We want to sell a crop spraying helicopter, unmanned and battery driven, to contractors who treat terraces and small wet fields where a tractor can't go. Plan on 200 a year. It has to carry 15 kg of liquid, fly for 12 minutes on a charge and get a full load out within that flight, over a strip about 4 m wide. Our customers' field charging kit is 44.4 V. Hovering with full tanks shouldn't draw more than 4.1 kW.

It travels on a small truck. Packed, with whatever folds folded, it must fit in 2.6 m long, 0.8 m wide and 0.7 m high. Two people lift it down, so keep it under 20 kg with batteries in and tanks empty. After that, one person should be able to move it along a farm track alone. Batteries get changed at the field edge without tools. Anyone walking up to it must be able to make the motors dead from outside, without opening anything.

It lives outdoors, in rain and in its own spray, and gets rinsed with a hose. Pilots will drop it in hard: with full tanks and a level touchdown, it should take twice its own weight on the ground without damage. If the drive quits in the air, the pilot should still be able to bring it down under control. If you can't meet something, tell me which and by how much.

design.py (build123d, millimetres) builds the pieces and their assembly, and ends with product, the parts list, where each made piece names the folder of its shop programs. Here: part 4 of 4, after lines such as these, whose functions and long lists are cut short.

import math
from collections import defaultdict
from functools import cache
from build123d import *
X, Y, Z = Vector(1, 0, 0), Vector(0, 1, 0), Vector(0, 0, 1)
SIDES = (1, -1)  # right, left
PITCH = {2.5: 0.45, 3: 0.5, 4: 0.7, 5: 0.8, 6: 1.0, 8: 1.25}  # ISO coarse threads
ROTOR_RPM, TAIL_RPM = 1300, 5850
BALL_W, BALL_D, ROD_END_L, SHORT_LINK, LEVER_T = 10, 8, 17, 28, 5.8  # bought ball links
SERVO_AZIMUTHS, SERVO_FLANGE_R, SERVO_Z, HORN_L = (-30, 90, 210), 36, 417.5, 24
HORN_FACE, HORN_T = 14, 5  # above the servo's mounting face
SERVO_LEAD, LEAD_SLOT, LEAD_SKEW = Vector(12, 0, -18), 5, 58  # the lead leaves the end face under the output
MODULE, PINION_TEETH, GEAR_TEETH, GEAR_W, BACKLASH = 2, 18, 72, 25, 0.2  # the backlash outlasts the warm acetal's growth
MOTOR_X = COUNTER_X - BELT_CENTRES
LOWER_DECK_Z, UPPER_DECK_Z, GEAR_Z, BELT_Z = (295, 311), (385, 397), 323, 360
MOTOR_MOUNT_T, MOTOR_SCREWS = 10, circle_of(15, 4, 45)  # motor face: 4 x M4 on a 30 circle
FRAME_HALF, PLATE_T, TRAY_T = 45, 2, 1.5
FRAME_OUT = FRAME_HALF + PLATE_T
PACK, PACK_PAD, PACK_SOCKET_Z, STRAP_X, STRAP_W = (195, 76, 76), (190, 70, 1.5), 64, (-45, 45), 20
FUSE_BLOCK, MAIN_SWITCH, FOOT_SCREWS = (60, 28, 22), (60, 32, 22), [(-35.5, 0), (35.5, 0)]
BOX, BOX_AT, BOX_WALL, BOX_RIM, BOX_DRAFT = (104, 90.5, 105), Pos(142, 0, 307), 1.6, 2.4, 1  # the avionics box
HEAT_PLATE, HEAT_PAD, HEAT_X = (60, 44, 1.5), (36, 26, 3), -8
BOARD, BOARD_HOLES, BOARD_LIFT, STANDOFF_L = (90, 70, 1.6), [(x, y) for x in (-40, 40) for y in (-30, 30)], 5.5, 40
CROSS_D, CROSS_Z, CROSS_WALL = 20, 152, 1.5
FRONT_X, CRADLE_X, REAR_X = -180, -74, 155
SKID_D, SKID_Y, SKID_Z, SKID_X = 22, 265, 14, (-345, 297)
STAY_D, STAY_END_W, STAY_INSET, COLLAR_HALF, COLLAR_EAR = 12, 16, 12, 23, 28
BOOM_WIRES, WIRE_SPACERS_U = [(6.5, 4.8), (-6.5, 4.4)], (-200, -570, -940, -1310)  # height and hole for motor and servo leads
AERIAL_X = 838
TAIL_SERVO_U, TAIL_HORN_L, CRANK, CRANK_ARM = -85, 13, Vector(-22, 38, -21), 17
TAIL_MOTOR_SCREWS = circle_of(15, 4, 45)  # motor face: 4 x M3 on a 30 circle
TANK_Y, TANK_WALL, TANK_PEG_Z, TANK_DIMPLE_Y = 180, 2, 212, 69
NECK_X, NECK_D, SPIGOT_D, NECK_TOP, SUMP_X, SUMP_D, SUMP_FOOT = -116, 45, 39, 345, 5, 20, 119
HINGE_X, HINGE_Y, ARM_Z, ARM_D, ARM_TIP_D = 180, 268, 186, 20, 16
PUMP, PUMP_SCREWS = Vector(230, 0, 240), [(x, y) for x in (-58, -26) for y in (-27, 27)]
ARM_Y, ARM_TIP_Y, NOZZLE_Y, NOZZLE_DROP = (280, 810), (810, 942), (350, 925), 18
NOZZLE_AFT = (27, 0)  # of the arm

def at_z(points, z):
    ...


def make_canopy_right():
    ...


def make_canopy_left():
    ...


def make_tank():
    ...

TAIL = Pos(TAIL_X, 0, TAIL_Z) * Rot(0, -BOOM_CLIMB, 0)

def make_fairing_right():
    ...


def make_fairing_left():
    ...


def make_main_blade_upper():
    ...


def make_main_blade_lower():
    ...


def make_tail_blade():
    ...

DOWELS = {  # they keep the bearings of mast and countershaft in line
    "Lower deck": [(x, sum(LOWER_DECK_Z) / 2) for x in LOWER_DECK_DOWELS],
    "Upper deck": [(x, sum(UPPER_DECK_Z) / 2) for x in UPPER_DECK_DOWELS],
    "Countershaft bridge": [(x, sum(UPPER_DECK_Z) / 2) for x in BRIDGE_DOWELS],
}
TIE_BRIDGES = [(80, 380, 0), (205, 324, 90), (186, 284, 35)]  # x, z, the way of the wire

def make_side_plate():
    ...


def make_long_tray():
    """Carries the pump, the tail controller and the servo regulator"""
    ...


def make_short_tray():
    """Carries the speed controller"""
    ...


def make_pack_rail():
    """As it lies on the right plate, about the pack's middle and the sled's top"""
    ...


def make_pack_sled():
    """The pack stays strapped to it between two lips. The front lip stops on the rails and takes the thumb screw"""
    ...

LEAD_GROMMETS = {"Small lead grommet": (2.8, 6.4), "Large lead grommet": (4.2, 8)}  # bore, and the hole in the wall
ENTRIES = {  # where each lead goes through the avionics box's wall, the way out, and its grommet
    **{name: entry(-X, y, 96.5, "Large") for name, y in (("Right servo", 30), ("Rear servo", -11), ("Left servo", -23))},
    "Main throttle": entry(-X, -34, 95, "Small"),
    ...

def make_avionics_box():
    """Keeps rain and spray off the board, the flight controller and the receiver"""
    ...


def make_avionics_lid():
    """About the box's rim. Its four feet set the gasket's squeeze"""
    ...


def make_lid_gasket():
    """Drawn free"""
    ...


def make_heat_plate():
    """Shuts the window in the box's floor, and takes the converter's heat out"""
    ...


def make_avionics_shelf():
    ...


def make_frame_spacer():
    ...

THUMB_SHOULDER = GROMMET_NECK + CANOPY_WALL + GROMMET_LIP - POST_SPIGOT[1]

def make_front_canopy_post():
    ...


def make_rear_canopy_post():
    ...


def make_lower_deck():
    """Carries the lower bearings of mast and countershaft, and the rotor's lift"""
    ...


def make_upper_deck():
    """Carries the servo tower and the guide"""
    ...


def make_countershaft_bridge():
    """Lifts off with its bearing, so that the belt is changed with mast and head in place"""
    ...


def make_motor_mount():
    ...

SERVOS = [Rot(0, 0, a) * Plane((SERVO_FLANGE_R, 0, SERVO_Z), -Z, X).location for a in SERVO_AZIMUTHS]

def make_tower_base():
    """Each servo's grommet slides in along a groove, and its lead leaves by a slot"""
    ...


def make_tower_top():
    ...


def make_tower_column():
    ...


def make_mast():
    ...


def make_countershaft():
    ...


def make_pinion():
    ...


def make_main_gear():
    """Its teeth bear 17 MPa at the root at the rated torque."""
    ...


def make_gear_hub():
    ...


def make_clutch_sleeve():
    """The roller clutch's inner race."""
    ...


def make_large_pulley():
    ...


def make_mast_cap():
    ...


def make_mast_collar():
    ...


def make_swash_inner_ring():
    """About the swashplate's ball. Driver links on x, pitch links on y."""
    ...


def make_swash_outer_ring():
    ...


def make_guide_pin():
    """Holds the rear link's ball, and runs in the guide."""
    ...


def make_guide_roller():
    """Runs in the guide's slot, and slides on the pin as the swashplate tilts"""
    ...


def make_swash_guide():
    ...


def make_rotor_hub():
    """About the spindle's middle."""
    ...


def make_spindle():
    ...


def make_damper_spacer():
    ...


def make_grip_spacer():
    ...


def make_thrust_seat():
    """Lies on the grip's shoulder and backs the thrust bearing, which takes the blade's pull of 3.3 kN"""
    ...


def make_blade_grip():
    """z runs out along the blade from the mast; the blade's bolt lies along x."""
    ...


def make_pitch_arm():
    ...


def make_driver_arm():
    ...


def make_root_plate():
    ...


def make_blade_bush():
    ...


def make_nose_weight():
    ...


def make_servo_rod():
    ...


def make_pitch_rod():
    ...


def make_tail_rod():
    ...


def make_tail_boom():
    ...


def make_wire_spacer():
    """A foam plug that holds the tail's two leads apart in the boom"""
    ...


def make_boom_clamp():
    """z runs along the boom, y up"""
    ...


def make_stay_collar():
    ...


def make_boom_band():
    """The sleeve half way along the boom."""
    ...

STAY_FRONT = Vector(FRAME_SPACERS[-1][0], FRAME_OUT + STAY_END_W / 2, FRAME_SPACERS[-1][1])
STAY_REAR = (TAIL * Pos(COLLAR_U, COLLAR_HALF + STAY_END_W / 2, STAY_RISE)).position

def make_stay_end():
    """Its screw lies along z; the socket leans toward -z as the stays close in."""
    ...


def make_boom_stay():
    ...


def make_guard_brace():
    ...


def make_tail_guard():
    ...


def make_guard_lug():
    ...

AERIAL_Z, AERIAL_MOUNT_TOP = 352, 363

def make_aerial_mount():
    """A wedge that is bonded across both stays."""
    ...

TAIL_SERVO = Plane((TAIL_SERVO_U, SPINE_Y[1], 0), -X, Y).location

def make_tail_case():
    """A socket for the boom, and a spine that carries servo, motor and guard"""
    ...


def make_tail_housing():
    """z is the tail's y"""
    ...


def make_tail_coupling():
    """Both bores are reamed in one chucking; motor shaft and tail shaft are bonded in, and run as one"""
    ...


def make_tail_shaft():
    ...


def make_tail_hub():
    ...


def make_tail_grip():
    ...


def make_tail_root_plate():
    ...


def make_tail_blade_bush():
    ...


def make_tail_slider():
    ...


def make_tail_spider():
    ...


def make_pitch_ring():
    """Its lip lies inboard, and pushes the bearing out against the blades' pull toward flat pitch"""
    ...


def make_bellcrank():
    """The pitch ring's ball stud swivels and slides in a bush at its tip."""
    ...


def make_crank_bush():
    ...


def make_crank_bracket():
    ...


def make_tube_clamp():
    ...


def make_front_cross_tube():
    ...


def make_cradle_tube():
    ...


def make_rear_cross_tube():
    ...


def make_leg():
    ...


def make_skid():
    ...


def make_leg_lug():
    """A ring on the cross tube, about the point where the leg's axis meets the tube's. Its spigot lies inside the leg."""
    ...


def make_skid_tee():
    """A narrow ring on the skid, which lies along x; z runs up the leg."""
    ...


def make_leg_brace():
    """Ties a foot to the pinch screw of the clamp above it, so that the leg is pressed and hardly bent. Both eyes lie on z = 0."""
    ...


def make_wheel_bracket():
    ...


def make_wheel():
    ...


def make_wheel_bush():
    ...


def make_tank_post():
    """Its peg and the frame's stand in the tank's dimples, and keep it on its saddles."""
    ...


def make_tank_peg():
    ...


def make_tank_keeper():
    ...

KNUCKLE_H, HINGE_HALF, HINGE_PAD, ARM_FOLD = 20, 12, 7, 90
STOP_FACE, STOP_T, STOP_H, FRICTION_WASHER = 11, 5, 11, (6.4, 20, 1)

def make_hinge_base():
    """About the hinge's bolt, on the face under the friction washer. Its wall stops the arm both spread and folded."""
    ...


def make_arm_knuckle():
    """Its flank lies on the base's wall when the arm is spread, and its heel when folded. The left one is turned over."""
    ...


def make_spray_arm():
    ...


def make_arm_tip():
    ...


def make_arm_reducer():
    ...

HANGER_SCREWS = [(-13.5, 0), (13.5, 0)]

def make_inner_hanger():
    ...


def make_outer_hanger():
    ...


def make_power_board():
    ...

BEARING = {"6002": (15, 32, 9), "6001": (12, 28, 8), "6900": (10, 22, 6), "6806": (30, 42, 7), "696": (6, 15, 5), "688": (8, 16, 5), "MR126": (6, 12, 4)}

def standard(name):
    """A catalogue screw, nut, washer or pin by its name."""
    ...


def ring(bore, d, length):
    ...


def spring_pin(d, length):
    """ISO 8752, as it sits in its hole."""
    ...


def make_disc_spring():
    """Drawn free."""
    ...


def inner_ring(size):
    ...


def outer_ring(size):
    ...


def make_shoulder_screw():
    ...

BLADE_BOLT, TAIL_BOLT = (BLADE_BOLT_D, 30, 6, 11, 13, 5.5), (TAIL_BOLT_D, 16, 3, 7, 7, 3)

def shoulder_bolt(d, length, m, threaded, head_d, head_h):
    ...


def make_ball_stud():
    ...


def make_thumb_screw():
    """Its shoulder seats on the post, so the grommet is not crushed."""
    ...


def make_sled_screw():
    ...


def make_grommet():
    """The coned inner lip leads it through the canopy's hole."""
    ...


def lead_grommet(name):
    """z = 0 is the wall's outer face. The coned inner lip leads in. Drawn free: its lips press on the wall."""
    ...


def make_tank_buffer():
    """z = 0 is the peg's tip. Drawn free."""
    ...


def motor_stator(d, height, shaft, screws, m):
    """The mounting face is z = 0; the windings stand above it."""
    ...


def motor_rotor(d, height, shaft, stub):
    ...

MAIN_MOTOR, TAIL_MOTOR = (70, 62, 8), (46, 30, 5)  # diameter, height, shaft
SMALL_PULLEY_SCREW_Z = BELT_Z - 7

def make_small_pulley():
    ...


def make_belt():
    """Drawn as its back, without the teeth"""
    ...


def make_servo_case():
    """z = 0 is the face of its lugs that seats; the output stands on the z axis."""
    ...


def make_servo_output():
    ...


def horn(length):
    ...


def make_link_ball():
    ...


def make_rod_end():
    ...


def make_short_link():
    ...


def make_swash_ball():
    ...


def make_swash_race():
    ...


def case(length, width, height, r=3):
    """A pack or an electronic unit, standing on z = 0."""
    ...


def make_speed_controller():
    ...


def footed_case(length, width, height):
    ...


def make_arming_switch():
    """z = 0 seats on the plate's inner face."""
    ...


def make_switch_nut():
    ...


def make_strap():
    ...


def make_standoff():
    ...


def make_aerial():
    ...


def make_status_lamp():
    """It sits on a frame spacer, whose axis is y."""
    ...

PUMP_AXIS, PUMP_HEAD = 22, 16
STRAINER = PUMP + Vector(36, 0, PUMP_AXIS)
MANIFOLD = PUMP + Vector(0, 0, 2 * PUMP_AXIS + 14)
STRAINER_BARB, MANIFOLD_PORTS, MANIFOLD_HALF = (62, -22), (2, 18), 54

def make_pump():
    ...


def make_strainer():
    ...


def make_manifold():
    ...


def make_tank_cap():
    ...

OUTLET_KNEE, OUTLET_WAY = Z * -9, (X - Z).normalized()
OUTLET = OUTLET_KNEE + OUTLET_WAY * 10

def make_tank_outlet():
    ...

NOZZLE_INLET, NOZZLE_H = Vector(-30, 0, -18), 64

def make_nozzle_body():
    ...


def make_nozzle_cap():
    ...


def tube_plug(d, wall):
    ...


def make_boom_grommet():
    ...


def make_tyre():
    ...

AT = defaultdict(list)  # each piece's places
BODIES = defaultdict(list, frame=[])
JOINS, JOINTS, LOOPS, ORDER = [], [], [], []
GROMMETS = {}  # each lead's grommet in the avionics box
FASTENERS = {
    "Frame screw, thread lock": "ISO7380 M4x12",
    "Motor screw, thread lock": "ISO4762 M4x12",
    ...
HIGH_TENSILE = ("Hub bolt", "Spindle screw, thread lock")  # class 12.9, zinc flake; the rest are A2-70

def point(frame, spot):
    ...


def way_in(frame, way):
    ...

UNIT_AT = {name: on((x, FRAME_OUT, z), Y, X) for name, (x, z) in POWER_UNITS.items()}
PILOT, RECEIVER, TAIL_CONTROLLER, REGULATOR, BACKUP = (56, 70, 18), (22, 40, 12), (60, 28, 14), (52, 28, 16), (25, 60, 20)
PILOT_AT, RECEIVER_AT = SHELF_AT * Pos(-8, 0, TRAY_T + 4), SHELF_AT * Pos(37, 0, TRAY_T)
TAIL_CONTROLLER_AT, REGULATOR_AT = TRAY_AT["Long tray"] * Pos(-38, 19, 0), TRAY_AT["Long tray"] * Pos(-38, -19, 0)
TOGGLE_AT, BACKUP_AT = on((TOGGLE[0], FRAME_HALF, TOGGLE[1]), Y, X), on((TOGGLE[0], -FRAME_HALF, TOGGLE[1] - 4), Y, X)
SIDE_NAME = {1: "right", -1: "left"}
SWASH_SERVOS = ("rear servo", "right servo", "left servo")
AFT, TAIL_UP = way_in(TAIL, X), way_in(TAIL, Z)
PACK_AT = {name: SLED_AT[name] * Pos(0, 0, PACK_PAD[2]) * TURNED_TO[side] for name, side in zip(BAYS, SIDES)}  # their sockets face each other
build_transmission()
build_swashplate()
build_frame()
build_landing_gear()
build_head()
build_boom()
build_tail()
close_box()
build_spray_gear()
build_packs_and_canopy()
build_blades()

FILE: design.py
# ---------------------------------------------------------------- wires and hoses
# Rail 44.4 V, 93 A in the hover with full tanks: two 6S packs, each on a keyed two-pole anti-spark plug, in series through the harness.
#   Plus goes to the fuse block. Minus goes through the main switch, which pre-charges the controllers and then closes. The arming
#   switch, outside the canopy at the frame's rear, works it: off, or with its lead broken, both motors and the pump are dead.
#   Fuse block, 125 A -> speed controller (200 A) -> three phases -> main motor.
#   Fuse block, 15 A -> tail controller (30 A) -> three phases through the boom -> tail motor.
#   Fuse block, 10 A -> power board J1, 3 A at most: F2 4 A -> servo regulator; F1 2 A -> step-down converter.
#   The same fuse feeds the main switch's own gate drive.
# Rail 12 V, 2.1 A: the converter -> J4 -> pump, switched by Q1 and Q2 from the flight controller through J5, which also
#   reports the pack voltage.
# Rail 7.4 V, 10 A: servo regulator -> flight controller -> three swashplate servos and tail servo.
#   The backup supply charges from this rail, and takes it over for an autorotation when it fails; its own button turns it off.
# Rail 5 V, 0.6 A: flight controller -> receiver (S.BUS), satellite aerial (CAN), status lamp.

HARNESSES = []


def end(copy, by, at, out, row=None, **more):
    return {"on": copy, "by": by, "at": Vector(at), "out": out, **({"row": row} if row else {}), **more}


def board_end(ref):
    return {"board": "Power board-1", "ref": ref, "fitted_in_place": True}


def top_socket(copy, place, size, by, x, y=0, row=Y):
    return end(copy, by, point(place, (x, y, size[2])), Z, row, keyed="label")


def pilot_socket(by, x, y):
    return top_socket("Flight controller-1", PILOT_AT, PILOT, by, x, y) | {"fitted_in_place": True}


def pilot_rear_socket(by, name):
    """In line with the grommet of a stiff cable."""
    spot = point(BOX_AT, ENTRIES[name][0])
    return end("Flight controller-1", by, (PILOT_AT.position.X + PILOT[0] / 2, spot.Y, spot.Z), X, Y, fitted_in_place=True)


def tie(copy, at, along):
    return {"tie": copy, "at": Vector(at), "along": along}


def stuck(at, along):
    """Cloth tape on the right plate, where the avionics box lies behind it."""
    return {"by": "tape", "on": "Side plate-1", "at": Vector(at), "along": along}


def through(name):
    """A lead's grommet in the avionics box."""
    spot, out, size = ENTRIES[name]
    return {"by": GROMMETS[name][0], "at": point(BOX_AT, spot - out * BOX_WALL / 2), "along": -out}


def harness(name, after, first, way, last, cover=None, branches=(), **content):
    """One run from first to last. Its way lists free lengths, holds, and points that it is led through. A branch, (end, way), ends at one of those holds."""
    holds = {}

    def named(item):
        if not isinstance(item, dict):
            return item
        key = next((key for key, hold in holds.items() if hold is item), f"hold {len(holds) + 1}")
        holds[key] = item
        return key

    ends, runs = {"a": first, "b": last}, [{"via": ["a", *map(named, way), "b"], **({"cover": cover} if cover else {})}]
    for key, (tip, twig) in zip("cde", branches):
        ends[key] = tip
        runs.append({"via": [key, *map(named, twig)]})
    HARNESSES.append({"name": name, "after": after, "ends": ends, "holds": holds, "runs": runs, **content})


def wires(size, amps, *cores):
    """Pin to pin; a core is (net, colour)."""
    gauge, _, kind = size.partition(" ")
    return [[net, f"a.{pin}", f"b.{pin}", f"{gauge} {colour} {kind}".strip(), amps] for pin, (net, colour) in enumerate(cores, 1)]


def phases(name, size, amps):
    return wires(size, amps, *((f"{name} {phase}", colour) for phase, colour in zip("UVW", ("red", "yellow", "blue"))))


def servo_lead(signal):
    return wires("AWG22", 1.5, ("GND", "brown"), ("+7V4", "red"), (signal, "orange"))


def hose(name, after, first, way, last):
    cable = {"kind": "white PU hose 8x5", "d": 8, "from": "a", "to": "b"}
    harness(name, after, end(first[0], "fitting", *first[1:]), way, end(last[0], "fitting", *last[1:]), cables=[cable])


def pole(copy, at, out, **more):
    """An 8 mm gold bullet connector."""
    return end(copy, "bullet", at, out, amps=150, mm2=22, **more)


def plate_ties(side, *xs):
    """Ties along a side plate's top bar, with the free lengths between them."""
    ties = [tie(f"Side plate-{1 + (side < 0)}", (x, side * (FRAME_OUT + 4), 383), X) for x in xs]
    return ties[:1] + [item for a, b, one in zip(xs, xs[1:], ties[1:]) for item in (b - a + 3, one)]


def bridge_tie(k, side, gap, sense=1):
    """A tie through a pair of slots; gap: from the plate's inner face."""
    x, z, turn = TIE_BRIDGES[k]
    return tie(f"Side plate-{1 + (side < 0)}", (x, side * (FRAME_HALF - gap), z), X.rotate(Axis.Y, -turn) * sense)


def terminal(name, out, at=0):
    """A screw terminal of the fuse block or the main switch: the main ones at its ends, the small ones in its outer face."""
    length, width, height = FUSE_BLOCK
    if out == Y:
        return end(f"{name}-1", "ferrule", point(UNIT_AT[name], (at, 0, height)), Y, X, pitch=5)
    return end(f"{name}-1", "ferrule", point(UNIT_AT[name], out * length / 2 + Z * 14), out, amps=125, mm2=25)


def wire_power():
    after, controller = "Sled screw-2", "Speed controller-1"
    plugs = {name: end(f"Battery pack-{k}", "QS8", point(place, (PACK[0] / 2, 0, PACK_SOCKET_Z)), way_in(place, X), way_in(place, -Y), amps=150, mm2=22, keyed="length") for k, (name, place) in enumerate(PACK_AT.items(), 1)}
    ends = plugs | {"fuse": terminal("Fuse block", X), "switch": terminal("Main switch", X)}
    runs = [["nose", 104, (-222, 34, 346), "fuse"], ["nose", 130, (-222, -6, 297), "floor"], ["floor", 122, (-224, 30, 288), "switch"]]
    cores = [["PACK", "nose.1", "fuse.1", "AWG4 red silicone", 93], ["SERIES", "nose.2", "floor.1", "AWG4 blue silicone", 93], ["MINUS", "floor.2", "switch.1", "AWG4 black silicone", 93]]
    HARNESSES.append({"name": "Battery", "after": after, "ends": ends, "holds": {}, "runs": runs, "wires": cores})

    after = "Backup supply-1"
    first = end("Fuse block-1", "ferrule", point(UNIT_AT["Fuse block"], (-8, -FUSE_BLOCK[1] / 2, 14)), Z, amps=125, mm2=25)
    harness("Controller supply", after, first, [60], end(controller, "lead", (-300, 25, 403), Y), wires=wires("AWG4 silicone", 84, ("VMAIN", "red")))
    way = [150, (-352, 61, 340), (-335, 58, 388)]
    harness("Controller return", after, terminal("Main switch", -X), way, end(controller, "lead", (-325, 25, 403), Y), wires=wires("AWG4 silicone", 84, ("GND", "black")))
    first, last = pole(controller, (-255, 0, 401), X, row=Y, pitch=9), end("Main motor stator-1", "lead", (MOTOR_X - 35, 0, 401), -X, Y, pitch=7.5)
    harness("Main motor", after, first, [42], last, wires=phases("MAIN", "AWG6 silicone", 79))

    ties = [tie("Side plate-1", (-226, FRAME_OUT + 5, 379), X), 65, *plate_ties(1, -164, -57, 44), 38, bridge_tie(0, 1, -PLATE_T - 5)]
    branches = [(terminal("Main switch", Y, 18), [110, (-262, 82, 335), ties[0]])]
    branches.append((top_socket("Tail controller-1", TAIL_CONTROLLER_AT, TAIL_CONTROLLER, "lead", 0), [80, (102, 40, 280), stuck((106, FRAME_OUT + 4, 309), Z), 90, (104, 54, 360), ties[-1]]))
    way = [80, (265, 46, 308), tie("Side plate-1", (228, FRAME_OUT + 2, 334), -X), 108, stuck((142, FRAME_OUT + 2, 381), -X), 65, ties[-1]]
    branches.append((end("Arming switch-1", "lead", point(TOGGLE_AT, (-6.5, 0, -10)), -X, Z), way))
    cores = [["GND", "c.1", "b.1", "AWG18 black silicone", 3], ["VBAT", "a.1", "b.2", "AWG18 red silicone", 3], ["VBAT", "a.3", "c.5", "AWG18 red silicone", 0.05]]
    cores += [["GND", "c.2", "d.1", "AWG14 black silicone", 10], ["VTAIL", "a.2", "d.2", "AWG14 red silicone", 10]]
    cores += [["ARM", "c.3", "e.1", "AWG22 white", 0.02], ["ARM RETURN", "c.4", "e.2", "AWG22 grey", 0.02]]
    harness("Branch supplies", after, terminal("Fuse block", Y, 12), [90, *ties, 70, (108, 62, 358), through("Board supply"), 23.5], board_end("J1"), branches=branches, wires=cores)
    first, way = top_socket("Servo regulator-1", REGULATOR_AT, REGULATOR, "lead", 20, 7), [62, tie("Pump-1", (165, -8, 281.5), X), 100, (203, -8, 303), (208, -8, 330)]
    harness("Regulator supply", after, first, [*way, through("Regulator supply"), 43], board_end("J3"), wires=wires("AWG18 silicone", 2, ("VREG", "red"), ("GND", "black")))
    first = end("Pump-1", "lead", PUMP + Vector(-26, 0, PUMP_AXIS + 18), Z, X)
    harness("Pump", after, first, [75, through("Pump"), 47], board_end("J4"), wires=wires("AWG22", 2.1, ("PUMP", "red"), ("GND", "black")))

    after, cores = "Status lamp-1", wires("AWG18 silicone", 6, ("GND", "black"), ("+7V4", "red"))
    first, way = top_socket("Servo regulator-1", REGULATOR_AT, REGULATOR, "lead", 20, -5), [135, (150, -22, 292), (195, -28, 300), bridge_tie(1, -1, 3), 75]
    harness("Servo supply", after, first, [*way, through("Servo supply"), 49], pilot_socket("XT30", 18, -28), wires=cores)
    first = end("Backup supply-1", "lead", point(BACKUP_AT, (-BACKUP[0] / 2, -24, 8)), -X, Z)
    harness("Backup supply", after, first, [47, tie("Side plate-2", (245, -42, 338), -X), 85, through("Backup supply"), 51], pilot_socket("XT30", 18, -14), wires=cores)


def wire_controls():
    after, deck = "Status lamp-1", UPPER_DECK_Z[1] + 3
    ways = [[85, (28, -43, deck), tie("Upper deck-1", (48, -20, deck - 1), X), 45], [105, (50, 38, deck)], [130, (-54, -12, deck), (-56, -44, deck), *plate_ties(-1, -25), 128, (28, -46, 403), (66, -33, 403)]]
    for k, (name, place, (length, *way)) in enumerate(zip(SWASH_SERVOS, SERVOS, ways), 1):
        name, mouth = name.capitalize(), point(place, SERVO_LEAD)
        slot = way_in(place, Z).rotate(Axis.Z, -LEAD_SKEW)
        first = end(f"Servo case-{k}", "lead", mouth, -Z, Z.cross(slot))
        way = [length, *(Vector(mouth.X, mouth.Y, deck - 1) + slot * s for s in (10, 26)), *way, through(name), 38]
        harness(name, after, first, way, pilot_socket("SL 3", -16, 0.88 * ENTRIES[name][0].Y), "braid", wires=servo_lead(f"SWASH{k}"))
    way = [120, (-235, -50, 402), *plate_ties(-1, -164, -57, 0), 102, (36, -44, 402), (66, -39, 402), through("Main throttle"), 37]
    first = end("Speed controller-1", "lead", (-265, -25, 403), -Y, X)
    harness("Main throttle", after, first, way, pilot_socket("SL 2", -16, -30), "twisted", wires=wires("AWG22", 0.02, ("GND", "black"), ("THROTTLE", "white")))
    first, way = top_socket("Tail controller-1", TAIL_CONTROLLER_AT, TAIL_CONTROLLER, "lead", 12, 10), [140, (150, 36, 294), (197, 40, 300), bridge_tie(1, 1, 2), 75]
    cores = wires("AWG22", 0.02, ("GND", "black"), ("TAIL THROTTLE", "white"))
    harness("Tail throttle", after, first, [*way, through("Tail throttle"), 50], pilot_socket("SL 2", 18, 29), "twisted", wires=cores)
    cores = wires("AWG26", 0.02, ("SPRAY", "white"), ("VSENSE", "yellow"), ("GND", "black"))
    harness("Spray control", "Backup supply-1", board_end("J5"), [90, (165, 8, 352), (165, 8, 385)], pilot_socket("JST GH 3", 20, 8) | {"after": after}, wires=cores)
    cores = wires("AWG26", 0.1, ("+5V", "red"), ("SBUS", "white"), ("GND", "black"))
    harness("Receiver", after, top_socket("Receiver-1", RECEIVER_AT, RECEIVER, "JST GH 3", 0, 14), [35], pilot_socket("JST GH 3", 20, 18), wires=cores)
    first = end("Status lamp-1", "lead", (STAY_FRONT.X - 12.5, 0, STAY_FRONT.Z + 8), -X, Y)
    harness("Status lamp", after, first, [110, through("Status lamp"), 55], pilot_socket("SL 2", 12, -1), wires=wires("AWG22", 0.2, ("+5V", "red"), ("LAMP", "black")))
    ahead = (STAY_FRONT - STAY_REAR).normalized()
    stay = lambda length: tie("Boom stay-1", STAY_FRONT - ahead * length - Y * (STAY_D / 2 + 2.2), ahead)
    cores = [[net, str(pin), str(pin), colour, 0.2] for pin, (net, colour) in enumerate((("+5V", "red"), ("CANH", "white"), ("CANL", "blue"), ("GND", "black")), 1)]
    way = [112, stay(410), 121, stay(290), 121, stay(170), 121, stay(50), 93, (300, 42, 345), tie("Side plate-1", (260, 42.5, 342), -X), 80, through("Satellite aerial"), 26.5]
    cable = {"kind": "4x0.14 screened cable", "d": 4, "from": "a", "to": "b", "cores": cores}
    first = end("Satellite aerial-1", "lead", (AERIAL_X - 28, 0, AERIAL_Z + 3), -X, Y)
    harness("Satellite aerial", after, first, way, pilot_rear_socket("JST GH 4", "Satellite aerial"), cables=[cable])


def wire_tail():
    inside = lambda *spots: [point(TAIL, spot) for spot in spots]

    def boom(w):
        spacers = [{"by": f"Wire spacer-{k}", "at": point(TAIL, (u, 0, w)), "along": -AFT} for k, u in enumerate(WIRE_SPACERS_U, 1)]
        return spacers[:1] + [item for one in spacers[1:] for item in (WIRE_SPACERS_U[0] - WIRE_SPACERS_U[1] + 3, one)]

    first = end("Tail motor stator-1", "lead", point(TAIL, (-21.6, -7.5, 7.9)), way_in(TAIL, (-0.94, 0, 0.34)), way_in(TAIL, (0.34, 0, 0.94)))
    way = [51, tie("Tail case-1", point(TAIL, (-70, -6, 16)), -AFT), 140, *inside((-96, -8, 15), (-135, -5, 6)), *boom(BOOM_WIRES[0][0]), 150, (156, 10, 205), (148, 16, 245), (138, 18, 277)]
    last = top_socket("Tail controller-1", TAIL_CONTROLLER_AT, TAIL_CONTROLLER, "MR30", 22) | {"fitted_in_place": True}
    harness("Tail motor", "@tail unit", first, way, last, "twisted", wires=phases("TAIL", "AWG18 silicone", 9))
    first = end("Servo case-4", "lead", point(TAIL * TAIL_SERVO, SERVO_LEAD), -AFT, TAIL_UP)
    way = [105, *inside((-125, -9, -2)), *boom(BOOM_WIRES[1][0]), 185, (146, -14, 200), (142, -26, 239)]
    way += [(158, -46, 268), bridge_tie(2, -1, -PLATE_T - 3), 145, (232, -50, 335), through("Tail servo"), 21.5]
    cores = [[net, str(pin), str(pin), colour, 1.5] for pin, (net, colour) in enumerate((("GND", "brown"), ("+7V4", "red"), ("RUDDER", "orange")), 1)]
    cable = {"kind": "3x0.34 screened cable", "d": 4.6, "from": "a", "to": "b", "cores": cores}
    harness("Tail servo", "@tail unit", first, way, pilot_rear_socket("SL 3", "Tail servo"), cables=[cable])


def lay_hoses():
    for k, side in enumerate(SIDES, 1):
        name, out, at = SIDE_NAME[side].capitalize(), Y * side, lambda x, y, z: Vector(x, side * y, z)
        after, outlet = f"Hinge nut-{k}", (f"Tank outlet-{k}", at(SUMP_X, TANK_Y, SUMP_FOOT) + OUTLET, OUTLET_WAY)
        behind_tube = tie("Rear cross tube-1", at(REAR_X + CROSS_D / 2 + 4.2, 124, CROSS_Z), -out)
        loop = [290, at(48, 186, 65), at(92, 200, 48), at(135, 209, 67), at(160, 199, 110), at(169, 166, 142)]
        way = [*loop, behind_tube, 178, at(180, 88, 154), at(200, 68, 159), at(246, 57, 187)]
        hose(f"{name} suction hose", after, outlet, way, ("Strainer-1", STRAINER + at(0, *STRAINER_BARB), -Z))
        ports = [("Manifold-1", MANIFOLD + at(x, MANIFOLD_HALF, 0), out) for x in MANIFOLD_PORTS]
        inlets = [(f"Nozzle body-{2 * k - 1 + n}", at(HINGE_X + NOZZLE_AFT[n], y, ARM_Z - NOZZLE_DROP) + NOZZLE_INLET, -X) for n, y in enumerate(NOZZLE_Y)]
        on_arm = lambda y: tie(f"Spray arm-{k}", at(HINGE_X, y, ARM_Z + ARM_D / 2 + 4.2), out)
        hose(f"{name} inner hose", after, ports[0], [450, at(230, 200, 275), at(185, 295, 245), at(128, 338, 200)], inlets[0])
        way = [425, at(244, 200, 270), at(205, 300, 240), on_arm(440), 305, at(HINGE_X, 590, 224), on_arm(740), 300, at(165, 860, 228), at(105, 915, 195)]
        hose(f"{name} outer hose", after, ports[1], way, inlets[1])


wire_power()
wire_controls()
wire_tail()
lay_hoses()

# ---------------------------------------------------------------- the list of pieces

ALU, ALU_7075, STAINLESS, SHAFT_STEEL = "aluminium 6061-T6", "aluminium 7075-T6", "stainless steel 304", "hardened shaft steel"
BLACK, BLUE = "#17191c anodised aluminium", "#1c55c8 anodised aluminium"

MADE = {  # material and finish: pieces
    (ALU, BLACK): [
        *("Side plate", "Frame spacer", "Front canopy post", "Rear canopy post", "Tank peg", "Tank keeper", "Tube clamp", "Boom clamp"),
        *("Tail boom", "Boom band", "Stay collar", "Stay end", "Boom stay", "Guard brace", "Tail guard", "Tail case", "Crank bracket"),
        *("Front cross tube", "Cradle tube", "Rear cross tube", "Leg", "Skid", "Spray arm", "Arm tip"),
        *("Leg lug", "Skid tee", "Hinge base", "Arm knuckle"),
    ],
    (ALU, "anodised aluminium"): ["Lower deck", "Upper deck", "Countershaft bridge", "Motor mount", "Tower base", "Tower top", "Tower column", "Large pulley", "Tail housing", "Root plate", "Tail root plate"],
    (ALU_7075, BLUE): [
        *("Rotor hub", "Blade grip", "Pitch arm", "Driver arm", "Swash inner ring", "Swash outer ring", "Mast collar", "Gear hub", "Grip spacer"),
        *("Thrust seat", "Tail grip", "Tail spider", "Pitch ring", "Bellcrank"),
    ],
    ("aluminium 5052-H32", BLACK): ["Swash guide", "Long tray", "Short tray", "Avionics shelf", "Heat plate", "Leg brace"],
    ("alloy steel 42CrMo4", "chrome"): ["Mast"],
    ("stainless steel 420", "stainless steel"): ["Countershaft"],
    (SHAFT_STEEL, "chrome"): ["Spindle", "Tail shaft"],
    ("case-hardening steel 16MnCr5", "blackened steel"): ["Pinion", "Clutch sleeve"],
    ("stainless steel 303", "stainless steel"): ["Mast cap", "Guide pin", "Damper spacer", "Blade bush", "Tail blade bush", "Wheel bush", "Tail coupling", "Tail hub"],
    (STAINLESS, "stainless steel"): ["Servo rod", "Pitch rod", "Tail rod"],
    ("brass C360", "brass"): ["Nose weight"],
    ("phosphor bronze", "bronze"): ["Tail slider", "Guide roller", "Crank bush"],
    ("acetal (POM)", "white plastic"): ["Main gear"],
    ("spruce", "white paint"): ["Main blade upper", "Main blade lower"],
    ("PA6-GF30", "white paint"): ["Tail blade"],
    ("ASA", "white plastic"): ["Canopy right", "Canopy left"],
    ("HDPE", "#ecebe0 plastic"): ["Tank"],
    ("PA12", "white paint"): ["Fairing right", "Fairing left", "Aerial mount"],
    ("PA12", "black plastic"): [
        *("Wheel bracket", "Wheel", "Tank post", "Guard lug", "Arm reducer", "Inner hanger", "Outer hanger"),
        *("Pack rail", "Pack sled", "Avionics lid"),
    ],
    ("PA12", "black paint"): ["Avionics box"],
    ("foam", "black foam"): ["Lid gasket", "Wire spacer"],
    ("FR4", "green plastic"): ["Power board"],
}


def thread(d, start, way, length, male=False, pitch=None):
    return {"male": male, "d": d, "pitch": pitch or PITCH[d], "from": Vector(start), "to": Vector(start) + way * length}


def unit(name, finish, grams, material=None, **more):
    return {"bought": name, "finish": finish, "grams": grams, **({"material": material} if material else {}), **more}


MAIN_MOTOR_NAME = "brushless outrunner motor 350 rpm/V 44.4 V 4000 W, 7000 W peak"
TAIL_MOTOR_NAME = "brushless outrunner motor 160 rpm/V 44.4 V 450 W"
SERVO_NAME = "waterproof digital servo 7.4 V 3.5 N m, metal gears, potentiometer"
ROD_END_NAME, SHORT_LINK_NAME = "ball link rod end M3, 3 mm bore", "ball link 28 mm with 4 mm pin eye, 3 mm bore"
NOZZLE_NAME = "anti-drip spray nozzle unit, hollow cone, 0.4 L/min at 2.4 bar, FKM seals"

PIECES = {piece: {"folder": piece.lower().replace(" ", "_"), "material": material, "finish": finish} for (material, finish), pieces in MADE.items() for piece in pieces}
PIECES["Guide pin"]["threads"] = [thread(3, (0, 0, -16), Z, 8, True)]
PIECES |= {piece: {"bought": size, "finish": "zinc steel" if piece in HIGH_TENSILE else "stainless steel"} for piece, size in FASTENERS.items()}
PIECES["Insert M3"]["finish"] = PIECES["Insert M4"]["finish"] = "brass"
PIECES |= {f"Bearing {size} {part}": {"bought": f"BEARING {size}"} for size in BEARING if size not in ("6806", "MR126") for part in ("inner", "outer")}
PIECES |= {
    "Bearing 6806 inner": unit("stainless ball bearing 6806-2RS 30x42x7", "stainless steel", 10),
    "Bearing 6806 outer": unit("stainless ball bearing 6806-2RS 30x42x7", "stainless steel", 15),
    "Bearing MR126 inner": unit("stainless ball bearing MR126-2RS 6x12x4", "stainless steel", 0.6),
    "Bearing MR126 outer": unit("stainless ball bearing MR126-2RS 6x12x4", "stainless steel", 1.1),
    "Mast thrust race": unit("stainless thrust ball bearing 51102 15x28x9", "stainless steel", 15),
    "Mast thrust washer": unit("stainless thrust ball bearing 51102 15x28x9", "stainless steel", 8),
    "Grip thrust race": unit("stainless thrust ball bearing 51100 10x24x9", "stainless steel", 13),
    "Grip thrust washer": unit("stainless thrust ball bearing 51100 10x24x9", "stainless steel", 7),
    "Tail thrust race": unit("stainless thrust ball bearing F6-12M 6x12x4.5", "stainless steel", 1.4),
    "Tail thrust washer": unit("stainless thrust ball bearing F6-12M 6x12x4.5", "stainless steel", 0.8),
    "Swash race": unit("spherical plain bearing GE15C 15x26x12, PTFE lined", "steel", 11),
    "Swash ball": unit("spherical plain bearing GE15C 15x26x12, PTFE lined", "chrome", 16),
    "Roller clutch": unit("one-way roller clutch bearing HFL2530 25x32x30, 66 N m", "steel", 44),
    "Countershaft pin": unit("slotted spring pin ISO 8752 4x22", "zinc steel", 1.3, "spring steel"),
    "Sleeve pin": unit("slotted spring pin ISO 8752 5x32", "zinc steel", 3, "spring steel"),
    "Tail shim": unit("shim ring 9x12x0.5", "stainless steel", 0.2),
    "Wide washer": unit("wide washer ISO 7093 6.4x18x1.6", "stainless steel", 2.8),
    "Friction washer": unit("phenolic fibre friction washer 6.4x20x1", "black plastic", 0.4, "phenolic laminate"),
    "Disc spring": unit("stainless disc spring 18x6.2x0.8", "stainless steel", 1.4, "stainless spring steel 301", flexible=True),
    "Head damper": unit("rotor head damper 10x18x8.5, 90 Shore A", "black rubber", 1.7, "TPU"),
    "Shoulder screw": unit("shoulder screw 4x6 M3, thread lock", "stainless steel", 1.6, threads=[thread(3, (0, 0, -6), -Z, 5, True)]),
    "Blade bolt": unit("shoulder screw ISO 7379 8x30 M6, class 12.9", "zinc steel", 19, "alloy steel 42CrMo4", threads=[thread(6, Z * -BLADE_BOLT[1], -Z, BLADE_BOLT[3], True)]),
    "Tail blade bolt": unit("shoulder screw 4x16 M3, class 12.9", "zinc steel", 2.7, "alloy steel 42CrMo4", threads=[thread(3, Z * -TAIL_BOLT[1], -Z, TAIL_BOLT[3], True)]),
    "Ball stud": unit("hardened ball stud 5 mm M3, thread lock", "chrome", 1, threads=[thread(3, (0, 0, 0), -Z, 4, True)]),
    "Thumb screw": unit("shouldered thumb screw M4", "black plastic", 3, threads=[thread(4, Z * -THUMB_SHOULDER, -Z, 8, True)]),
    "Sled screw": unit("aluminium thumb screw DIN 464 M4x8, locking patch", BLACK, 3, threads=[thread(4, (0, 0, 0), -Z, 8, True)]),
    "Grommet": unit("canopy grommet 7x10", "black rubber", 1, "rubber EPDM"),
    **{name: unit(f"sealing grommet {bore}x{hole}", "black rubber", 0.3, "rubber EPDM") for name, (bore, hole) in LEAD_GROMMETS.items()},
    "Tank buffer": unit("rubber ferrule cap 16 for 10 rod", "black rubber", 2.6, "rubber EPDM"),
    "Main motor stator": unit(MAIN_MOTOR_NAME, "aluminium", 540, threads=[thread(4, spot, Z, 7.8) for spot in at_z(MOTOR_SCREWS, 0)]),
    "Main motor rotor": unit(MAIN_MOTOR_NAME, "black paint", 330),
    "Tail motor stator": unit(TAIL_MOTOR_NAME, "aluminium", 95, threads=[thread(3, spot, Z, 7.8) for spot in at_z(TAIL_MOTOR_SCREWS, 0)]),
    "Tail motor rotor": unit(TAIL_MOTOR_NAME, "black paint", 60),
    "Small pulley": unit("timing pulley HTD 20-5M-20, bore 8", "aluminium", 48, threads=[thread(4, way * 10 + Z * SMALL_PULLEY_SCREW_Z, -way, 6) for way in (X, Y)]),
    "Toothed belt": unit("toothed belt HTD 330-5M-20", "black rubber", 28, "rubber CR"),
    "Servo case": unit(SERVO_NAME, "black plastic", 68),
    "Servo output": unit(SERVO_NAME, "steel", 2, threads=[thread(3, (0, 0, HORN_FACE + 3.5), -Z, 8)]),
    "Servo horn": unit("aluminium servo horn 25T, 24 mm", BLUE, 4, threads=[thread(3, (HORN_L, 0, HORN_FACE), Z, HORN_T)]),
    "Tail horn": unit("aluminium servo horn 25T, 13 mm", BLUE, 3, threads=[thread(3, (TAIL_HORN_L, 0, HORN_FACE), Z, HORN_T)]),
    "Rod end": unit(ROD_END_NAME, BLACK, 1.5, threads=[thread(3, (ROD_END_L, 0, 0), -X, 9.5)]),
    "Rod end ball": unit(ROD_END_NAME, "chrome", 1.8),
    "Short link": unit(SHORT_LINK_NAME, BLACK, 2),
    "Short link ball": unit(SHORT_LINK_NAME, "chrome", 1.8),
    "Battery pack": unit("lithium polymer battery pack 6S 22.2 V 20 Ah with protection and thermistor, QS8 anti-spark socket", "#2b2f36 plastic", 2500),
    "Pack pad": unit("self-adhesive anti-slip foam pad 1.5 mm", "black foam", 3, "foam"),
    "Boom grommet": unit("open grommet for 28 bore", "black rubber", 2, "rubber EPDM"),
    "Battery strap": unit("hook-and-loop strap 20 x 400", "black fabric", 8, "fabric"),
    "Fuse block": unit("covered fuse block 58 V, with 125 A, 15 A and 10 A fuses that break 1 kA or more", "black plastic", 80),
    "Main switch": unit("solid-state battery switch 60 V 200 A with pre-charge, for a remote switch", BLACK, 100),
    "Arming switch": unit("sealed toggle switch with locking lever, M6 bush, flying leads", "black plastic", 9, threads=[thread(6, (0, 0, 0), Z, 8, True, 0.75)]),
    "Switch nut": unit("switch nut M6x0.75", "stainless steel", 0.8, threads=[thread(6, (0, 0, 0), Z, 2.5, pitch=0.75)]),
    "Backup supply": unit("sealed backup supply 7.4 V 0.8 Ah 10 A with charger, change-over, off button, protection and thermistor", "black plastic", 60),
    "Speed controller": unit("brushless speed controller 14S 200 A with governor", BLACK, 260),
    "Tail controller": unit("brushless speed controller 14S 30 A with governor", "black plastic", 45),
    "Servo regulator": unit("switching regulator 14S to 7.4 V 10 A", "#b3261e plastic", 45),
    "Flight controller": unit("helicopter flight controller with IMU and barometer, 7.4 V 3 W", "#3a3d42 plastic", 90),
    "Damping pad": unit("self-adhesive damping foam pad 4 mm", "black foam", 3, "foam"),
    "Receiver": unit("radio receiver 2.4 GHz, S.BUS", "black plastic", 14),
    "Satellite aerial": unit("GNSS aerial with compass, CAN, 5 V", "white plastic", 35),
    "Status lamp": unit("LED status lamp 5 V 1 W", "#c8452c plastic", 12),
    "Board standoff": unit("hexagon spacer M3x40, tapped through", "aluminium", 2.1, threads=[thread(3, (0, 0, 0), Z, STANDOFF_L)]),
    "Heat pad": unit("insulating thermal gap pad 3 mm", "grey rubber", 6, "silicone"),
    "Pump": unit("diaphragm pump 12 V 25 W, 2 L/min, 3 bar, FKM seals", "black plastic", 240),
    "Strainer": unit("suction strainer tee, 50 mesh, two 8 mm hose ports", "black plastic", 35, "PP"),
    "Manifold": unit("push-in manifold, 10 mm stem, four 8 mm hose ports", "black plastic", 30, "PP"),
    "Tank cap": unit("vented screw cap 45 mm", "black plastic", 12, "PP", threads=[thread(NECK_D, (0, 0, 0), -Z, 13, pitch=3)]),
    "Tank outlet": unit("spin-weld tank outlet, 45 degree elbow, 8 mm hose port", "black plastic", 11, "HDPE"),
    "Tank neck": unit("spin-weld threaded neck 45 mm", "#ecebe0 plastic", 5, "HDPE", threads=[thread(NECK_D, (0, 0, 0), Z, 13, True, 3)]),
    "Nozzle body": unit(NOZZLE_NAME, "#c2262e plastic", 38, "PP", threads=[thread(30, (0, 0, -NOZZLE_H), Z, 8, pitch=2), *(thread(3, spot, -Z, 9) for spot in at_z(HANGER_SCREWS, 0))]),
    "Nozzle cap": unit(NOZZLE_NAME, "black plastic", 12, "PP", threads=[thread(30, (0, 0, 0), Z, 8, True, 2)]),
    "Skid plug": unit("ribbed tube plug 22", "black plastic", 1.5, "TPE"),
    "Cross tube plug": unit("ribbed tube plug 20", "black plastic", 1.3, "TPE"),
    "Arm plug": unit("ribbed tube plug 16", "black plastic", 1, "TPE"),
    "Tyre": {"bought": "ORING 78x5", "finish": "black rubber"},
}


def fasteners(piece):
    return [at * standard(FASTENERS[piece]) for at in AT[piece]]


if __name__ == "__main__":
    assembly = Compound(
        children=[
            *[at * make_side_plate() for at in AT["Side plate"]],  # Side plate
            *[at * make_long_tray() for at in AT["Long tray"]],  # Long tray
            *[at * make_short_tray() for at in AT["Short tray"]],  # Short tray
            *[at * make_frame_spacer() for at in AT["Frame spacer"]],  # Frame spacer
            *[at * make_front_canopy_post() for at in AT["Front canopy post"]],  # Front canopy post
            *[at * make_rear_canopy_post() for at in AT["Rear canopy post"]],  # Rear canopy post
            *[at * make_tank_peg() for at in AT["Tank peg"]],  # Tank peg
            *[at * make_tank_keeper() for at in AT["Tank keeper"]],  # Tank keeper
            *[at * make_tube_clamp() for at in AT["Tube clamp"]],  # Tube clamp
            *[at * make_boom_clamp() for at in AT["Boom clamp"]],  # Boom clamp
            *[at * make_tail_boom() for at in AT["Tail boom"]],  # Tail boom
            *[at * make_boom_band() for at in AT["Boom band"]],  # Boom band
            *[at * make_stay_collar() for at in AT["Stay collar"]],  # Stay collar
            *[at * make_stay_end() for at in AT["Stay end"]],  # Stay end
            *[at * make_boom_stay() for at in AT["Boom stay"]],  # Boom stay
            *[at * make_guard_brace() for at in AT["Guard brace"]],  # Guard brace
            *[at * make_tail_guard() for at in AT["Tail guard"]],  # Tail guard
            *[at * make_tail_case() for at in AT["Tail case"]],  # Tail case
            *[at * make_crank_bracket() for at in AT["Crank bracket"]],  # Crank bracket
            *[at * make_front_cross_tube() for at in AT["Front cross tube"]],  # Front cross tube
            *[at * make_cradle_tube() for at in AT["Cradle tube"]],  # Cradle tube
            *[at * make_rear_cross_tube() for at in AT["Rear cross tube"]],  # Rear cross tube
            *[at * make_leg() for at in AT["Leg"]],  # Leg
            *[at * make_leg_brace() for at in AT["Leg brace"]],  # Leg brace
            *[at * make_skid() for at in AT["Skid"]],  # Skid
            *[at * make_spray_arm() for at in AT["Spray arm"]],  # Spray arm
            *[at * make_arm_tip() for at in AT["Arm tip"]],  # Arm tip
            *[at * make_lower_deck() for at in AT["Lower deck"]],  # Lower deck
            *[at * make_upper_deck() for at in AT["Upper deck"]],  # Upper deck
            *[at * make_countershaft_bridge() for at in AT["Countershaft bridge"]],  # Countershaft bridge
            *[at * make_motor_mount() for at in AT["Motor mount"]],  # Motor mount
            *[at * make_tower_base() for at in AT["Tower base"]],  # Tower base
            *[at * make_tower_top() for at in AT["Tower top"]],  # Tower top
            *[at * make_tower_column() for at in AT["Tower column"]],  # Tower column
            *[at * make_large_pulley() for at in AT["Large pulley"]],  # Large pulley
            *[at * make_tail_housing() for at in AT["Tail housing"]],  # Tail housing
            *[at * make_root_plate() for at in AT["Root plate"]],  # Root plate
            *[at * make_tail_root_plate() for at in AT["Tail root plate"]],  # Tail root plate
            *[at * make_rotor_hub() for at in AT["Rotor hub"]],  # Rotor hub
            *[at * make_blade_grip() for at in AT["Blade grip"]],  # Blade grip
            *[at * make_pitch_arm() for at in AT["Pitch arm"]],  # Pitch arm
            *[at * make_driver_arm() for at in AT["Driver arm"]],  # Driver arm
            *[at * make_swash_inner_ring() for at in AT["Swash inner ring"]],  # Swash inner ring
            *[at * make_swash_outer_ring() for at in AT["Swash outer ring"]],  # Swash outer ring

            *[at * make_mast_collar() for at in AT["Mast collar"]],  # Mast collar
            *[at * make_gear_hub() for at in AT["Gear hub"]],  # Gear hub
            *[at * make_grip_spacer() for at in AT["Grip spacer"]],  # Grip spacer
            *[at * make_thrust_seat() for at in AT["Thrust seat"]],  # Thrust seat
            *[at * make_tail_grip() for at in AT["Tail grip"]],  # Tail grip
            *[at * make_tail_spider() for at in AT["Tail spider"]],  # Tail spider
            *[at * make_pitch_ring() for at in AT["Pitch ring"]],  # Pitch ring
            *[at * make_bellcrank() for at in AT["Bellcrank"]],  # Bellcrank
            *[at * make_swash_guide() for at in AT["Swash guide"]],  # Swash guide
            *[at * make_avionics_shelf() for at in AT["Avionics shelf"]],  # Avionics shelf
            *[at * make_heat_plate() for at in AT["Heat plate"]],  # Heat plate
            *[at * make_mast() for at in AT["Mast"]],  # Mast
            *[at * make_countershaft() for at in AT["Countershaft"]],  # Countershaft
            *[at * make_spindle() for at in AT["Spindle"]],  # Spindle
            *[at * make_tail_shaft() for at in AT["Tail shaft"]],  # Tail shaft
            *[at * make_pinion() for at in AT["Pinion"]],  # Pinion
            *[at * make_clutch_sleeve() for at in AT["Clutch sleeve"]],  # Clutch sleeve
            *[at * make_mast_cap() for at in AT["Mast cap"]],  # Mast cap
            *[at * make_guide_pin() for at in AT["Guide pin"]],  # Guide pin
            *[at * make_damper_spacer() for at in AT["Damper spacer"]],  # Damper spacer
            *[at * make_blade_bush() for at in AT["Blade bush"]],  # Blade bush
            *[at * make_tail_blade_bush() for at in AT["Tail blade bush"]],  # Tail blade bush
            *[at * make_wheel_bush() for at in AT["Wheel bush"]],  # Wheel bush
            *[at * make_tail_coupling() for at in AT["Tail coupling"]],  # Tail coupling
            *[at * make_tail_hub() for at in AT["Tail hub"]],  # Tail hub
            *[at * make_servo_rod() for at in AT["Servo rod"]],  # Servo rod
            *[at * make_pitch_rod() for at in AT["Pitch rod"]],  # Pitch rod
            *[at * make_tail_rod() for at in AT["Tail rod"]],  # Tail rod
            *[at * make_nose_weight() for at in AT["Nose weight"]],  # Nose weight
            *[at * make_tail_slider() for at in AT["Tail slider"]],  # Tail slider
            *[at * make_guide_roller() for at in AT["Guide roller"]],  # Guide roller
            *[at * make_crank_bush() for at in AT["Crank bush"]],  # Crank bush
            *[at * make_main_gear() for at in AT["Main gear"]],  # Main gear
            *[at * make_main_blade_upper() for at in AT["Main blade upper"]],  # Main blade upper
            *[at * make_main_blade_lower() for at in AT["Main blade lower"]],  # Main blade lower
            *[at * make_tail_blade() for at in AT["Tail blade"]],  # Tail blade
            *[at * make_canopy_right() for at in AT["Canopy right"]],  # Canopy right
            *[at * make_canopy_left() for at in AT["Canopy left"]],  # Canopy left
            *[at * make_tank() for at in AT["Tank"]],  # Tank
            *[at * make_fairing_right() for at in AT["Fairing right"]],  # Fairing right
            *[at * make_fairing_left() for at in AT["Fairing left"]],  # Fairing left
            *[at * make_aerial_mount() for at in AT["Aerial mount"]],  # Aerial mount
            *[at * make_leg_lug() for at in AT["Leg lug"]],  # Leg lug
            *[at * make_skid_tee() for at in AT["Skid tee"]],  # Skid tee
            *[at * make_wheel_bracket() for at in AT["Wheel bracket"]],  # Wheel bracket
            *[at * make_wheel() for at in AT["Wheel"]],  # Wheel
            *[at * make_tank_post() for at in AT["Tank post"]],  # Tank post
            *[at * make_guard_lug() for at in AT["Guard lug"]],  # Guard lug
            *[at * make_hinge_base() for at in AT["Hinge base"]],  # Hinge base
            *[at * make_arm_knuckle() for at in AT["Arm knuckle"]],  # Arm knuckle
            *[at * make_arm_reducer() for at in AT["Arm reducer"]],  # Arm reducer
            *[at * make_inner_hanger() for at in AT["Inner hanger"]],  # Inner hanger
            *[at * make_outer_hanger() for at in AT["Outer hanger"]],  # Outer hanger
            *[at * make_pack_rail() for at in AT["Pack rail"]],  # Pack rail
            *[at * make_pack_sled() for at in AT["Pack sled"]],  # Pack sled
            *[at * make_avionics_box() for at in AT["Avionics box"]],  # Avionics box
            *[at * make_avionics_lid() for at in AT["Avionics lid"]],  # Avionics lid
            *[at * make_lid_gasket() for at in AT["Lid gasket"]],  # Lid gasket
            *[at * make_wire_spacer() for at in AT["Wire spacer"]],  # Wire spacer
            *[at * make_power_board() for at in AT["Power board"]],  # Power board
            *fasteners("Frame screw, thread lock"),  # Frame screw, thread lock
            *fasteners("Motor screw, thread lock"),  # Motor screw, thread lock
            *fasteners("Gear screw, thread lock"),  # Gear screw, thread lock
            *fasteners("Tower screw, thread lock"),  # Tower screw, thread lock
            *fasteners("Mast screw, thread lock"),  # Mast screw, thread lock
            *fasteners("Set screw, thread lock"),  # Set screw, thread lock
            *fasteners("Shaft set screw, thread lock"),  # Shaft set screw, thread lock
            *fasteners("Deck dowel"),  # Deck dowel
            *fasteners("Clinch nut"),  # Clinch nut
            *fasteners("Insert M3"),  # Insert M3
            *fasteners("Insert M4"),  # Insert M4
            *fasteners("Button screw"),  # Button screw
            *fasteners("Lid screw"),  # Lid screw
            *fasteners("Servo screw, thread lock"),  # Servo screw, thread lock
            *fasteners("Small screw, thread lock"),  # Small screw, thread lock
            *fasteners("Guide screw, thread lock"),  # Guide screw, thread lock
            *fasteners("Ball screw, thread lock"),  # Ball screw, thread lock
            *fasteners("Hub bolt"),  # Hub bolt
            *fasteners("Hub nut"),  # Hub nut
            *fasteners("Spindle screw, thread lock"),  # Spindle screw, thread lock
            *fasteners("Washer M6"),  # Washer M6
            *fasteners("Washer M4"),  # Washer M4
            *fasteners("Washer M3"),  # Washer M3
            *fasteners("Arm screw, thread lock"),  # Arm screw, thread lock
            *fasteners("Lock nut M6"),  # Lock nut M6
            *fasteners("Lock nut M4"),  # Lock nut M4
            *fasteners("Lock nut M3"),  # Lock nut M3
            *fasteners("Jam nut"),  # Jam nut
            *fasteners("Boom pinch screw, thread lock"),  # Boom pinch screw, thread lock
            *fasteners("Tube pinch screw, thread lock"),  # Tube pinch screw, thread lock
            *fasteners("Collar pinch screw, thread lock"),  # Collar pinch screw, thread lock
            *fasteners("Front stay screw, thread lock"),  # Front stay screw, thread lock
            *fasteners("Rear stay screw, thread lock"),  # Rear stay screw, thread lock
            *fasteners("Tail case screw, thread lock"),  # Tail case screw, thread lock
            *fasteners("Tail grip screw, thread lock"),  # Tail grip screw, thread lock
            *fasteners("Fairing screw, thread lock"),  # Fairing screw, thread lock
            *fasteners("Lug bolt"),  # Lug bolt
            *fasteners("Post bolt"),  # Post bolt
            *fasteners("Brace screw, thread lock"),  # Brace screw, thread lock
            *fasteners("Axle bolt"),  # Axle bolt
            *fasteners("Hinge bolt"),  # Hinge bolt
            *fasteners("Hinge nut"),  # Hinge nut
            *fasteners("Tray bolt"),  # Tray bolt
            *fasteners("Nozzle screw"),  # Nozzle screw
            *[at * inner_ring("6002") for at in AT["Bearing 6002 inner"]],  # Bearing 6002 inner
            *[at * outer_ring("6002") for at in AT["Bearing 6002 outer"]],  # Bearing 6002 outer
            *[at * inner_ring("6001") for at in AT["Bearing 6001 inner"]],  # Bearing 6001 inner
            *[at * outer_ring("6001") for at in AT["Bearing 6001 outer"]],  # Bearing 6001 outer
            *[at * inner_ring("6900") for at in AT["Bearing 6900 inner"]],  # Bearing 6900 inner
            *[at * outer_ring("6900") for at in AT["Bearing 6900 outer"]],  # Bearing 6900 outer
            *[at * inner_ring("696") for at in AT["Bearing 696 inner"]],  # Bearing 696 inner
            *[at * outer_ring("696") for at in AT["Bearing 696 outer"]],  # Bearing 696 outer
            *[at * inner_ring("688") for at in AT["Bearing 688 inner"]],  # Bearing 688 inner
            *[at * outer_ring("688") for at in AT["Bearing 688 outer"]],  # Bearing 688 outer
            *[at * inner_ring("MR126") for at in AT["Bearing MR126 inner"]],  # Bearing MR126 inner
            *[at * outer_ring("MR126") for at in AT["Bearing MR126 outer"]],  # Bearing MR126 outer
            *[at * inner_ring("6806") for at in AT["Bearing 6806 inner"]],  # Bearing 6806 inner
            *[at * outer_ring("6806") for at in AT["Bearing 6806 outer"]],  # Bearing 6806 outer
            *[at * ring(16, 28, 6) for at in AT["Mast thrust race"]],  # Mast thrust race
            *[at * ring(15, 27.6, 3) for at in AT["Mast thrust washer"]],  # Mast thrust washer
            *[at * ring(11, 24, 6.5) for at in AT["Grip thrust race"]],  # Grip thrust race
            *[at * ring(10, 24, 2.5) for at in AT["Grip thrust washer"]],  # Grip thrust washer
            *[at * ring(6.2, 12, 3) for at in AT["Tail thrust race"]],  # Tail thrust race
            *[at * ring(6, 11.8, 1.5) for at in AT["Tail thrust washer"]],  # Tail thrust washer
            *[at * make_swash_race() for at in AT["Swash race"]],  # Swash race
            *[at * make_swash_ball() for at in AT["Swash ball"]],  # Swash ball
            *[at * ring(25, 32, 30) for at in AT["Roller clutch"]],  # Roller clutch
            *[at * spring_pin(4, 22) for at in AT["Countershaft pin"]],  # Countershaft pin
            *[at * spring_pin(5, 32) for at in AT["Sleeve pin"]],  # Sleeve pin
            *[at * ring(9, 12, 0.5) for at in AT["Tail shim"]],  # Tail shim
            *[at * ring(6.4, 18, 1.6) for at in AT["Wide washer"]],  # Wide washer
            *[at * ring(*FRICTION_WASHER) for at in AT["Friction washer"]],  # Friction washer
            *[at * make_disc_spring() for at in AT["Disc spring"]],  # Disc spring
            *[at * ring(9.75, 18, 8.5) for at in AT["Head damper"]],  # Head damper
            *[at * make_shoulder_screw() for at in AT["Shoulder screw"]],  # Shoulder screw
            *[at * shoulder_bolt(*BLADE_BOLT) for at in AT["Blade bolt"]],  # Blade bolt
            *[at * shoulder_bolt(*TAIL_BOLT) for at in AT["Tail blade bolt"]],  # Tail blade bolt
            *[at * make_ball_stud() for at in AT["Ball stud"]],  # Ball stud
            *[at * make_thumb_screw() for at in AT["Thumb screw"]],  # Thumb screw
            *[at * make_sled_screw() for at in AT["Sled screw"]],  # Sled screw
            *[at * make_tank_buffer() for at in AT["Tank buffer"]],  # Tank buffer
            *[at * lead_grommet("Small lead grommet") for at in AT["Small lead grommet"]],  # Small lead grommet
            *[at * lead_grommet("Large lead grommet") for at in AT["Large lead grommet"]],  # Large lead grommet
            *[at * make_grommet() for at in AT["Grommet"]],  # Grommet
            *[at * motor_stator(*MAIN_MOTOR, MOTOR_SCREWS, 4) for at in AT["Main motor stator"]],  # Main motor stator
            *[at * motor_rotor(*MAIN_MOTOR, 49) for at in AT["Main motor rotor"]],  # Main motor rotor
            *[at * motor_stator(*TAIL_MOTOR, TAIL_MOTOR_SCREWS, 3) for at in AT["Tail motor stator"]],  # Tail motor stator
            *[at * motor_rotor(*TAIL_MOTOR, 16) for at in AT["Tail motor rotor"]],  # Tail motor rotor
            *[at * make_small_pulley() for at in AT["Small pulley"]],  # Small pulley
            *[at * make_belt() for at in AT["Toothed belt"]],  # Toothed belt
            *[at * make_servo_case() for at in AT["Servo case"]],  # Servo case
            *[at * make_servo_output() for at in AT["Servo output"]],  # Servo output
            *[at * horn(HORN_L) for at in AT["Servo horn"]],  # Servo horn
            *[at * horn(TAIL_HORN_L) for at in AT["Tail horn"]],  # Tail horn
            *[at * make_rod_end() for at in AT["Rod end"]],  # Rod end
            *[at * make_link_ball() for at in AT["Rod end ball"]],  # Rod end ball
            *[at * make_short_link() for at in AT["Short link"]],  # Short link
            *[at * make_link_ball() for at in AT["Short link ball"]],  # Short link ball
            *[at * case(*PACK, 6) for at in AT["Battery pack"]],  # Battery pack
            *[at * case(*PACK_PAD) for at in AT["Pack pad"]],  # Pack pad
            *[at * make_boom_grommet() for at in AT["Boom grommet"]],  # Boom grommet
            *[at * make_strap() for at in AT["Battery strap"]],  # Battery strap
            *[at * footed_case(*FUSE_BLOCK) for at in AT["Fuse block"]],  # Fuse block
            *[at * footed_case(*MAIN_SWITCH) for at in AT["Main switch"]],  # Main switch
            *[at * make_arming_switch() for at in AT["Arming switch"]],  # Arming switch
            *[at * make_switch_nut() for at in AT["Switch nut"]],  # Switch nut
            *[at * case(*BACKUP) for at in AT["Backup supply"]],  # Backup supply
            *[at * case(*HEAT_PAD) for at in AT["Heat pad"]],  # Heat pad
            *[at * make_speed_controller() for at in AT["Speed controller"]],  # Speed controller
            *[at * case(*TAIL_CONTROLLER) for at in AT["Tail controller"]],  # Tail controller
            *[at * case(*REGULATOR) for at in AT["Servo regulator"]],  # Servo regulator
            *[at * case(*PILOT) for at in AT["Flight controller"]],  # Flight controller
            *[at * case(*PILOT[:2], 4) for at in AT["Damping pad"]],  # Damping pad
            *[at * case(*RECEIVER) for at in AT["Receiver"]],  # Receiver
            *[at * make_aerial() for at in AT["Satellite aerial"]],  # Satellite aerial
            *[at * make_status_lamp() for at in AT["Status lamp"]],  # Status lamp
            *[at * make_standoff() for at in AT["Board standoff"]],  # Board standoff
            *[at * make_pump() for at in AT["Pump"]],  # Pump
            *[at * make_strainer() for at in AT["Strainer"]],  # Strainer
            *[at * make_manifold() for at in AT["Manifold"]],  # Manifold
            *[at * make_tank_cap() for at in AT["Tank cap"]],  # Tank cap
            *[at * make_tank_outlet() for at in AT["Tank outlet"]],  # Tank outlet
            *[at * ring(SPIGOT_D, NECK_D, 13) for at in AT["Tank neck"]],  # Tank neck
            *[at * make_nozzle_body() for at in AT["Nozzle body"]],  # Nozzle body
            *[at * make_nozzle_cap() for at in AT["Nozzle cap"]],  # Nozzle cap
            *[at * tube_plug(SKID_D, 1) for at in AT["Skid plug"]],  # Skid plug
            *[at * tube_plug(CROSS_D, CROSS_WALL) for at in AT["Cross tube plug"]],  # Cross tube plug
            *[at * tube_plug(ARM_TIP_D, 1) for at in AT["Arm plug"]],  # Arm plug
            *[at * make_tyre() for at in AT["Tyre"]],  # Tyre
        ]
    )

    collective = lambda angle: dict.fromkeys(SWASH_SERVOS, angle)
    spin = lambda angle: {"main rotor": angle, "tail rotor": angle * TAIL_RPM / ROTOR_RPM}
    # From the tanks' outlets the liquid goes on through hoses, strainer, pump and manifold to the nozzles
    flows = [{"of": "water", "in": point(at, (NECK_X, 0, NECK_TOP - 5)), "out": point(at, OUTLET - OUTLET_WAY + (SUMP_X, 0, SUMP_FOOT)), "bore": 4} for at in AT["Tank"]]
    product = {
        "name": "Unmanned crop spraying helicopter",
        "yearly": 200,
        "pieces": PIECES,
        "bodies": BODIES,
        "joins": JOINS,
        "joints": JOINTS,
        "loops": LOOPS,
        "couples": [
            {"follows": "countershaft", "drive": "main rotor", "ratio": -GEAR_TEETH / PINION_TEETH, "between": ["Pinion-1", "Main gear-1"]},
            {"follows": "motor rotor", "drive": "countershaft", "between": ["Small pulley-1", "Large pulley-1"], "belt": "Toothed belt-1"},
        ],
        "stops": [{"joint": f"{name} spray arm", "at": at, "between": [f"Arm knuckle-{k}", f"Hinge base-{k}"]} for k, name in enumerate(SIDE_NAME.values(), 1) for at in (0, ARM_FOLD)],
        "drives": [
            {"joint": "main rotor", "by": ["Main motor stator-1", "Main motor rotor-1"], "rated": 27, "peak": 42, "speed": ROTOR_RPM * 6},
            {"joint": "tail rotor", "by": ["Tail motor stator-1", "Tail motor rotor-1"], "rated": 0.6, "peak": 1.2, "speed": TAIL_RPM * 6},
            *({"joint": name, "by": [f"Servo case-{k}", f"Servo output-{k}"], "rated": 1.2, "peak": 3.5, "speed": 600} for k, name in enumerate((*SWASH_SERVOS, "tail servo"), 1)),
        ],
        "tools": [{"on": f"Tank-{k}", "at": [SUMP_X, side * TANK_Y, 235], "payload_kg": 7.5} for k, side in enumerate(SIDES, 1)],  # the payload is the liquid
        "balances": True,
        "tolerances": {"together": [["Side plate", deck] for deck in DOWELS]},
        "carries": [{"on": ["Tank-1", "Tank-2"], "newtons": 150}],
        "harnesses": HARNESSES,
        "order": ORDER,
        "show": [
            {"move": spin(120) | collective(14) | {"tail servo": 15}, "seconds": 2, "steady": True},
            {"move": spin(240) | {"rear servo": 22, "right servo": -8, "left servo": -8, "tail servo": -15}, "seconds": 2, "steady": True},
            {"move": spin(360) | collective(-8) | {"tail servo": 0}, "seconds": 2, "steady": True},
        ],
        "spec": {"grams": 15500, "volts": 44.4, "watts": 4100, "run_hours": 0.2, "use": "outdoor", "rpm": ROTOR_RPM, "flows": flows},
    }
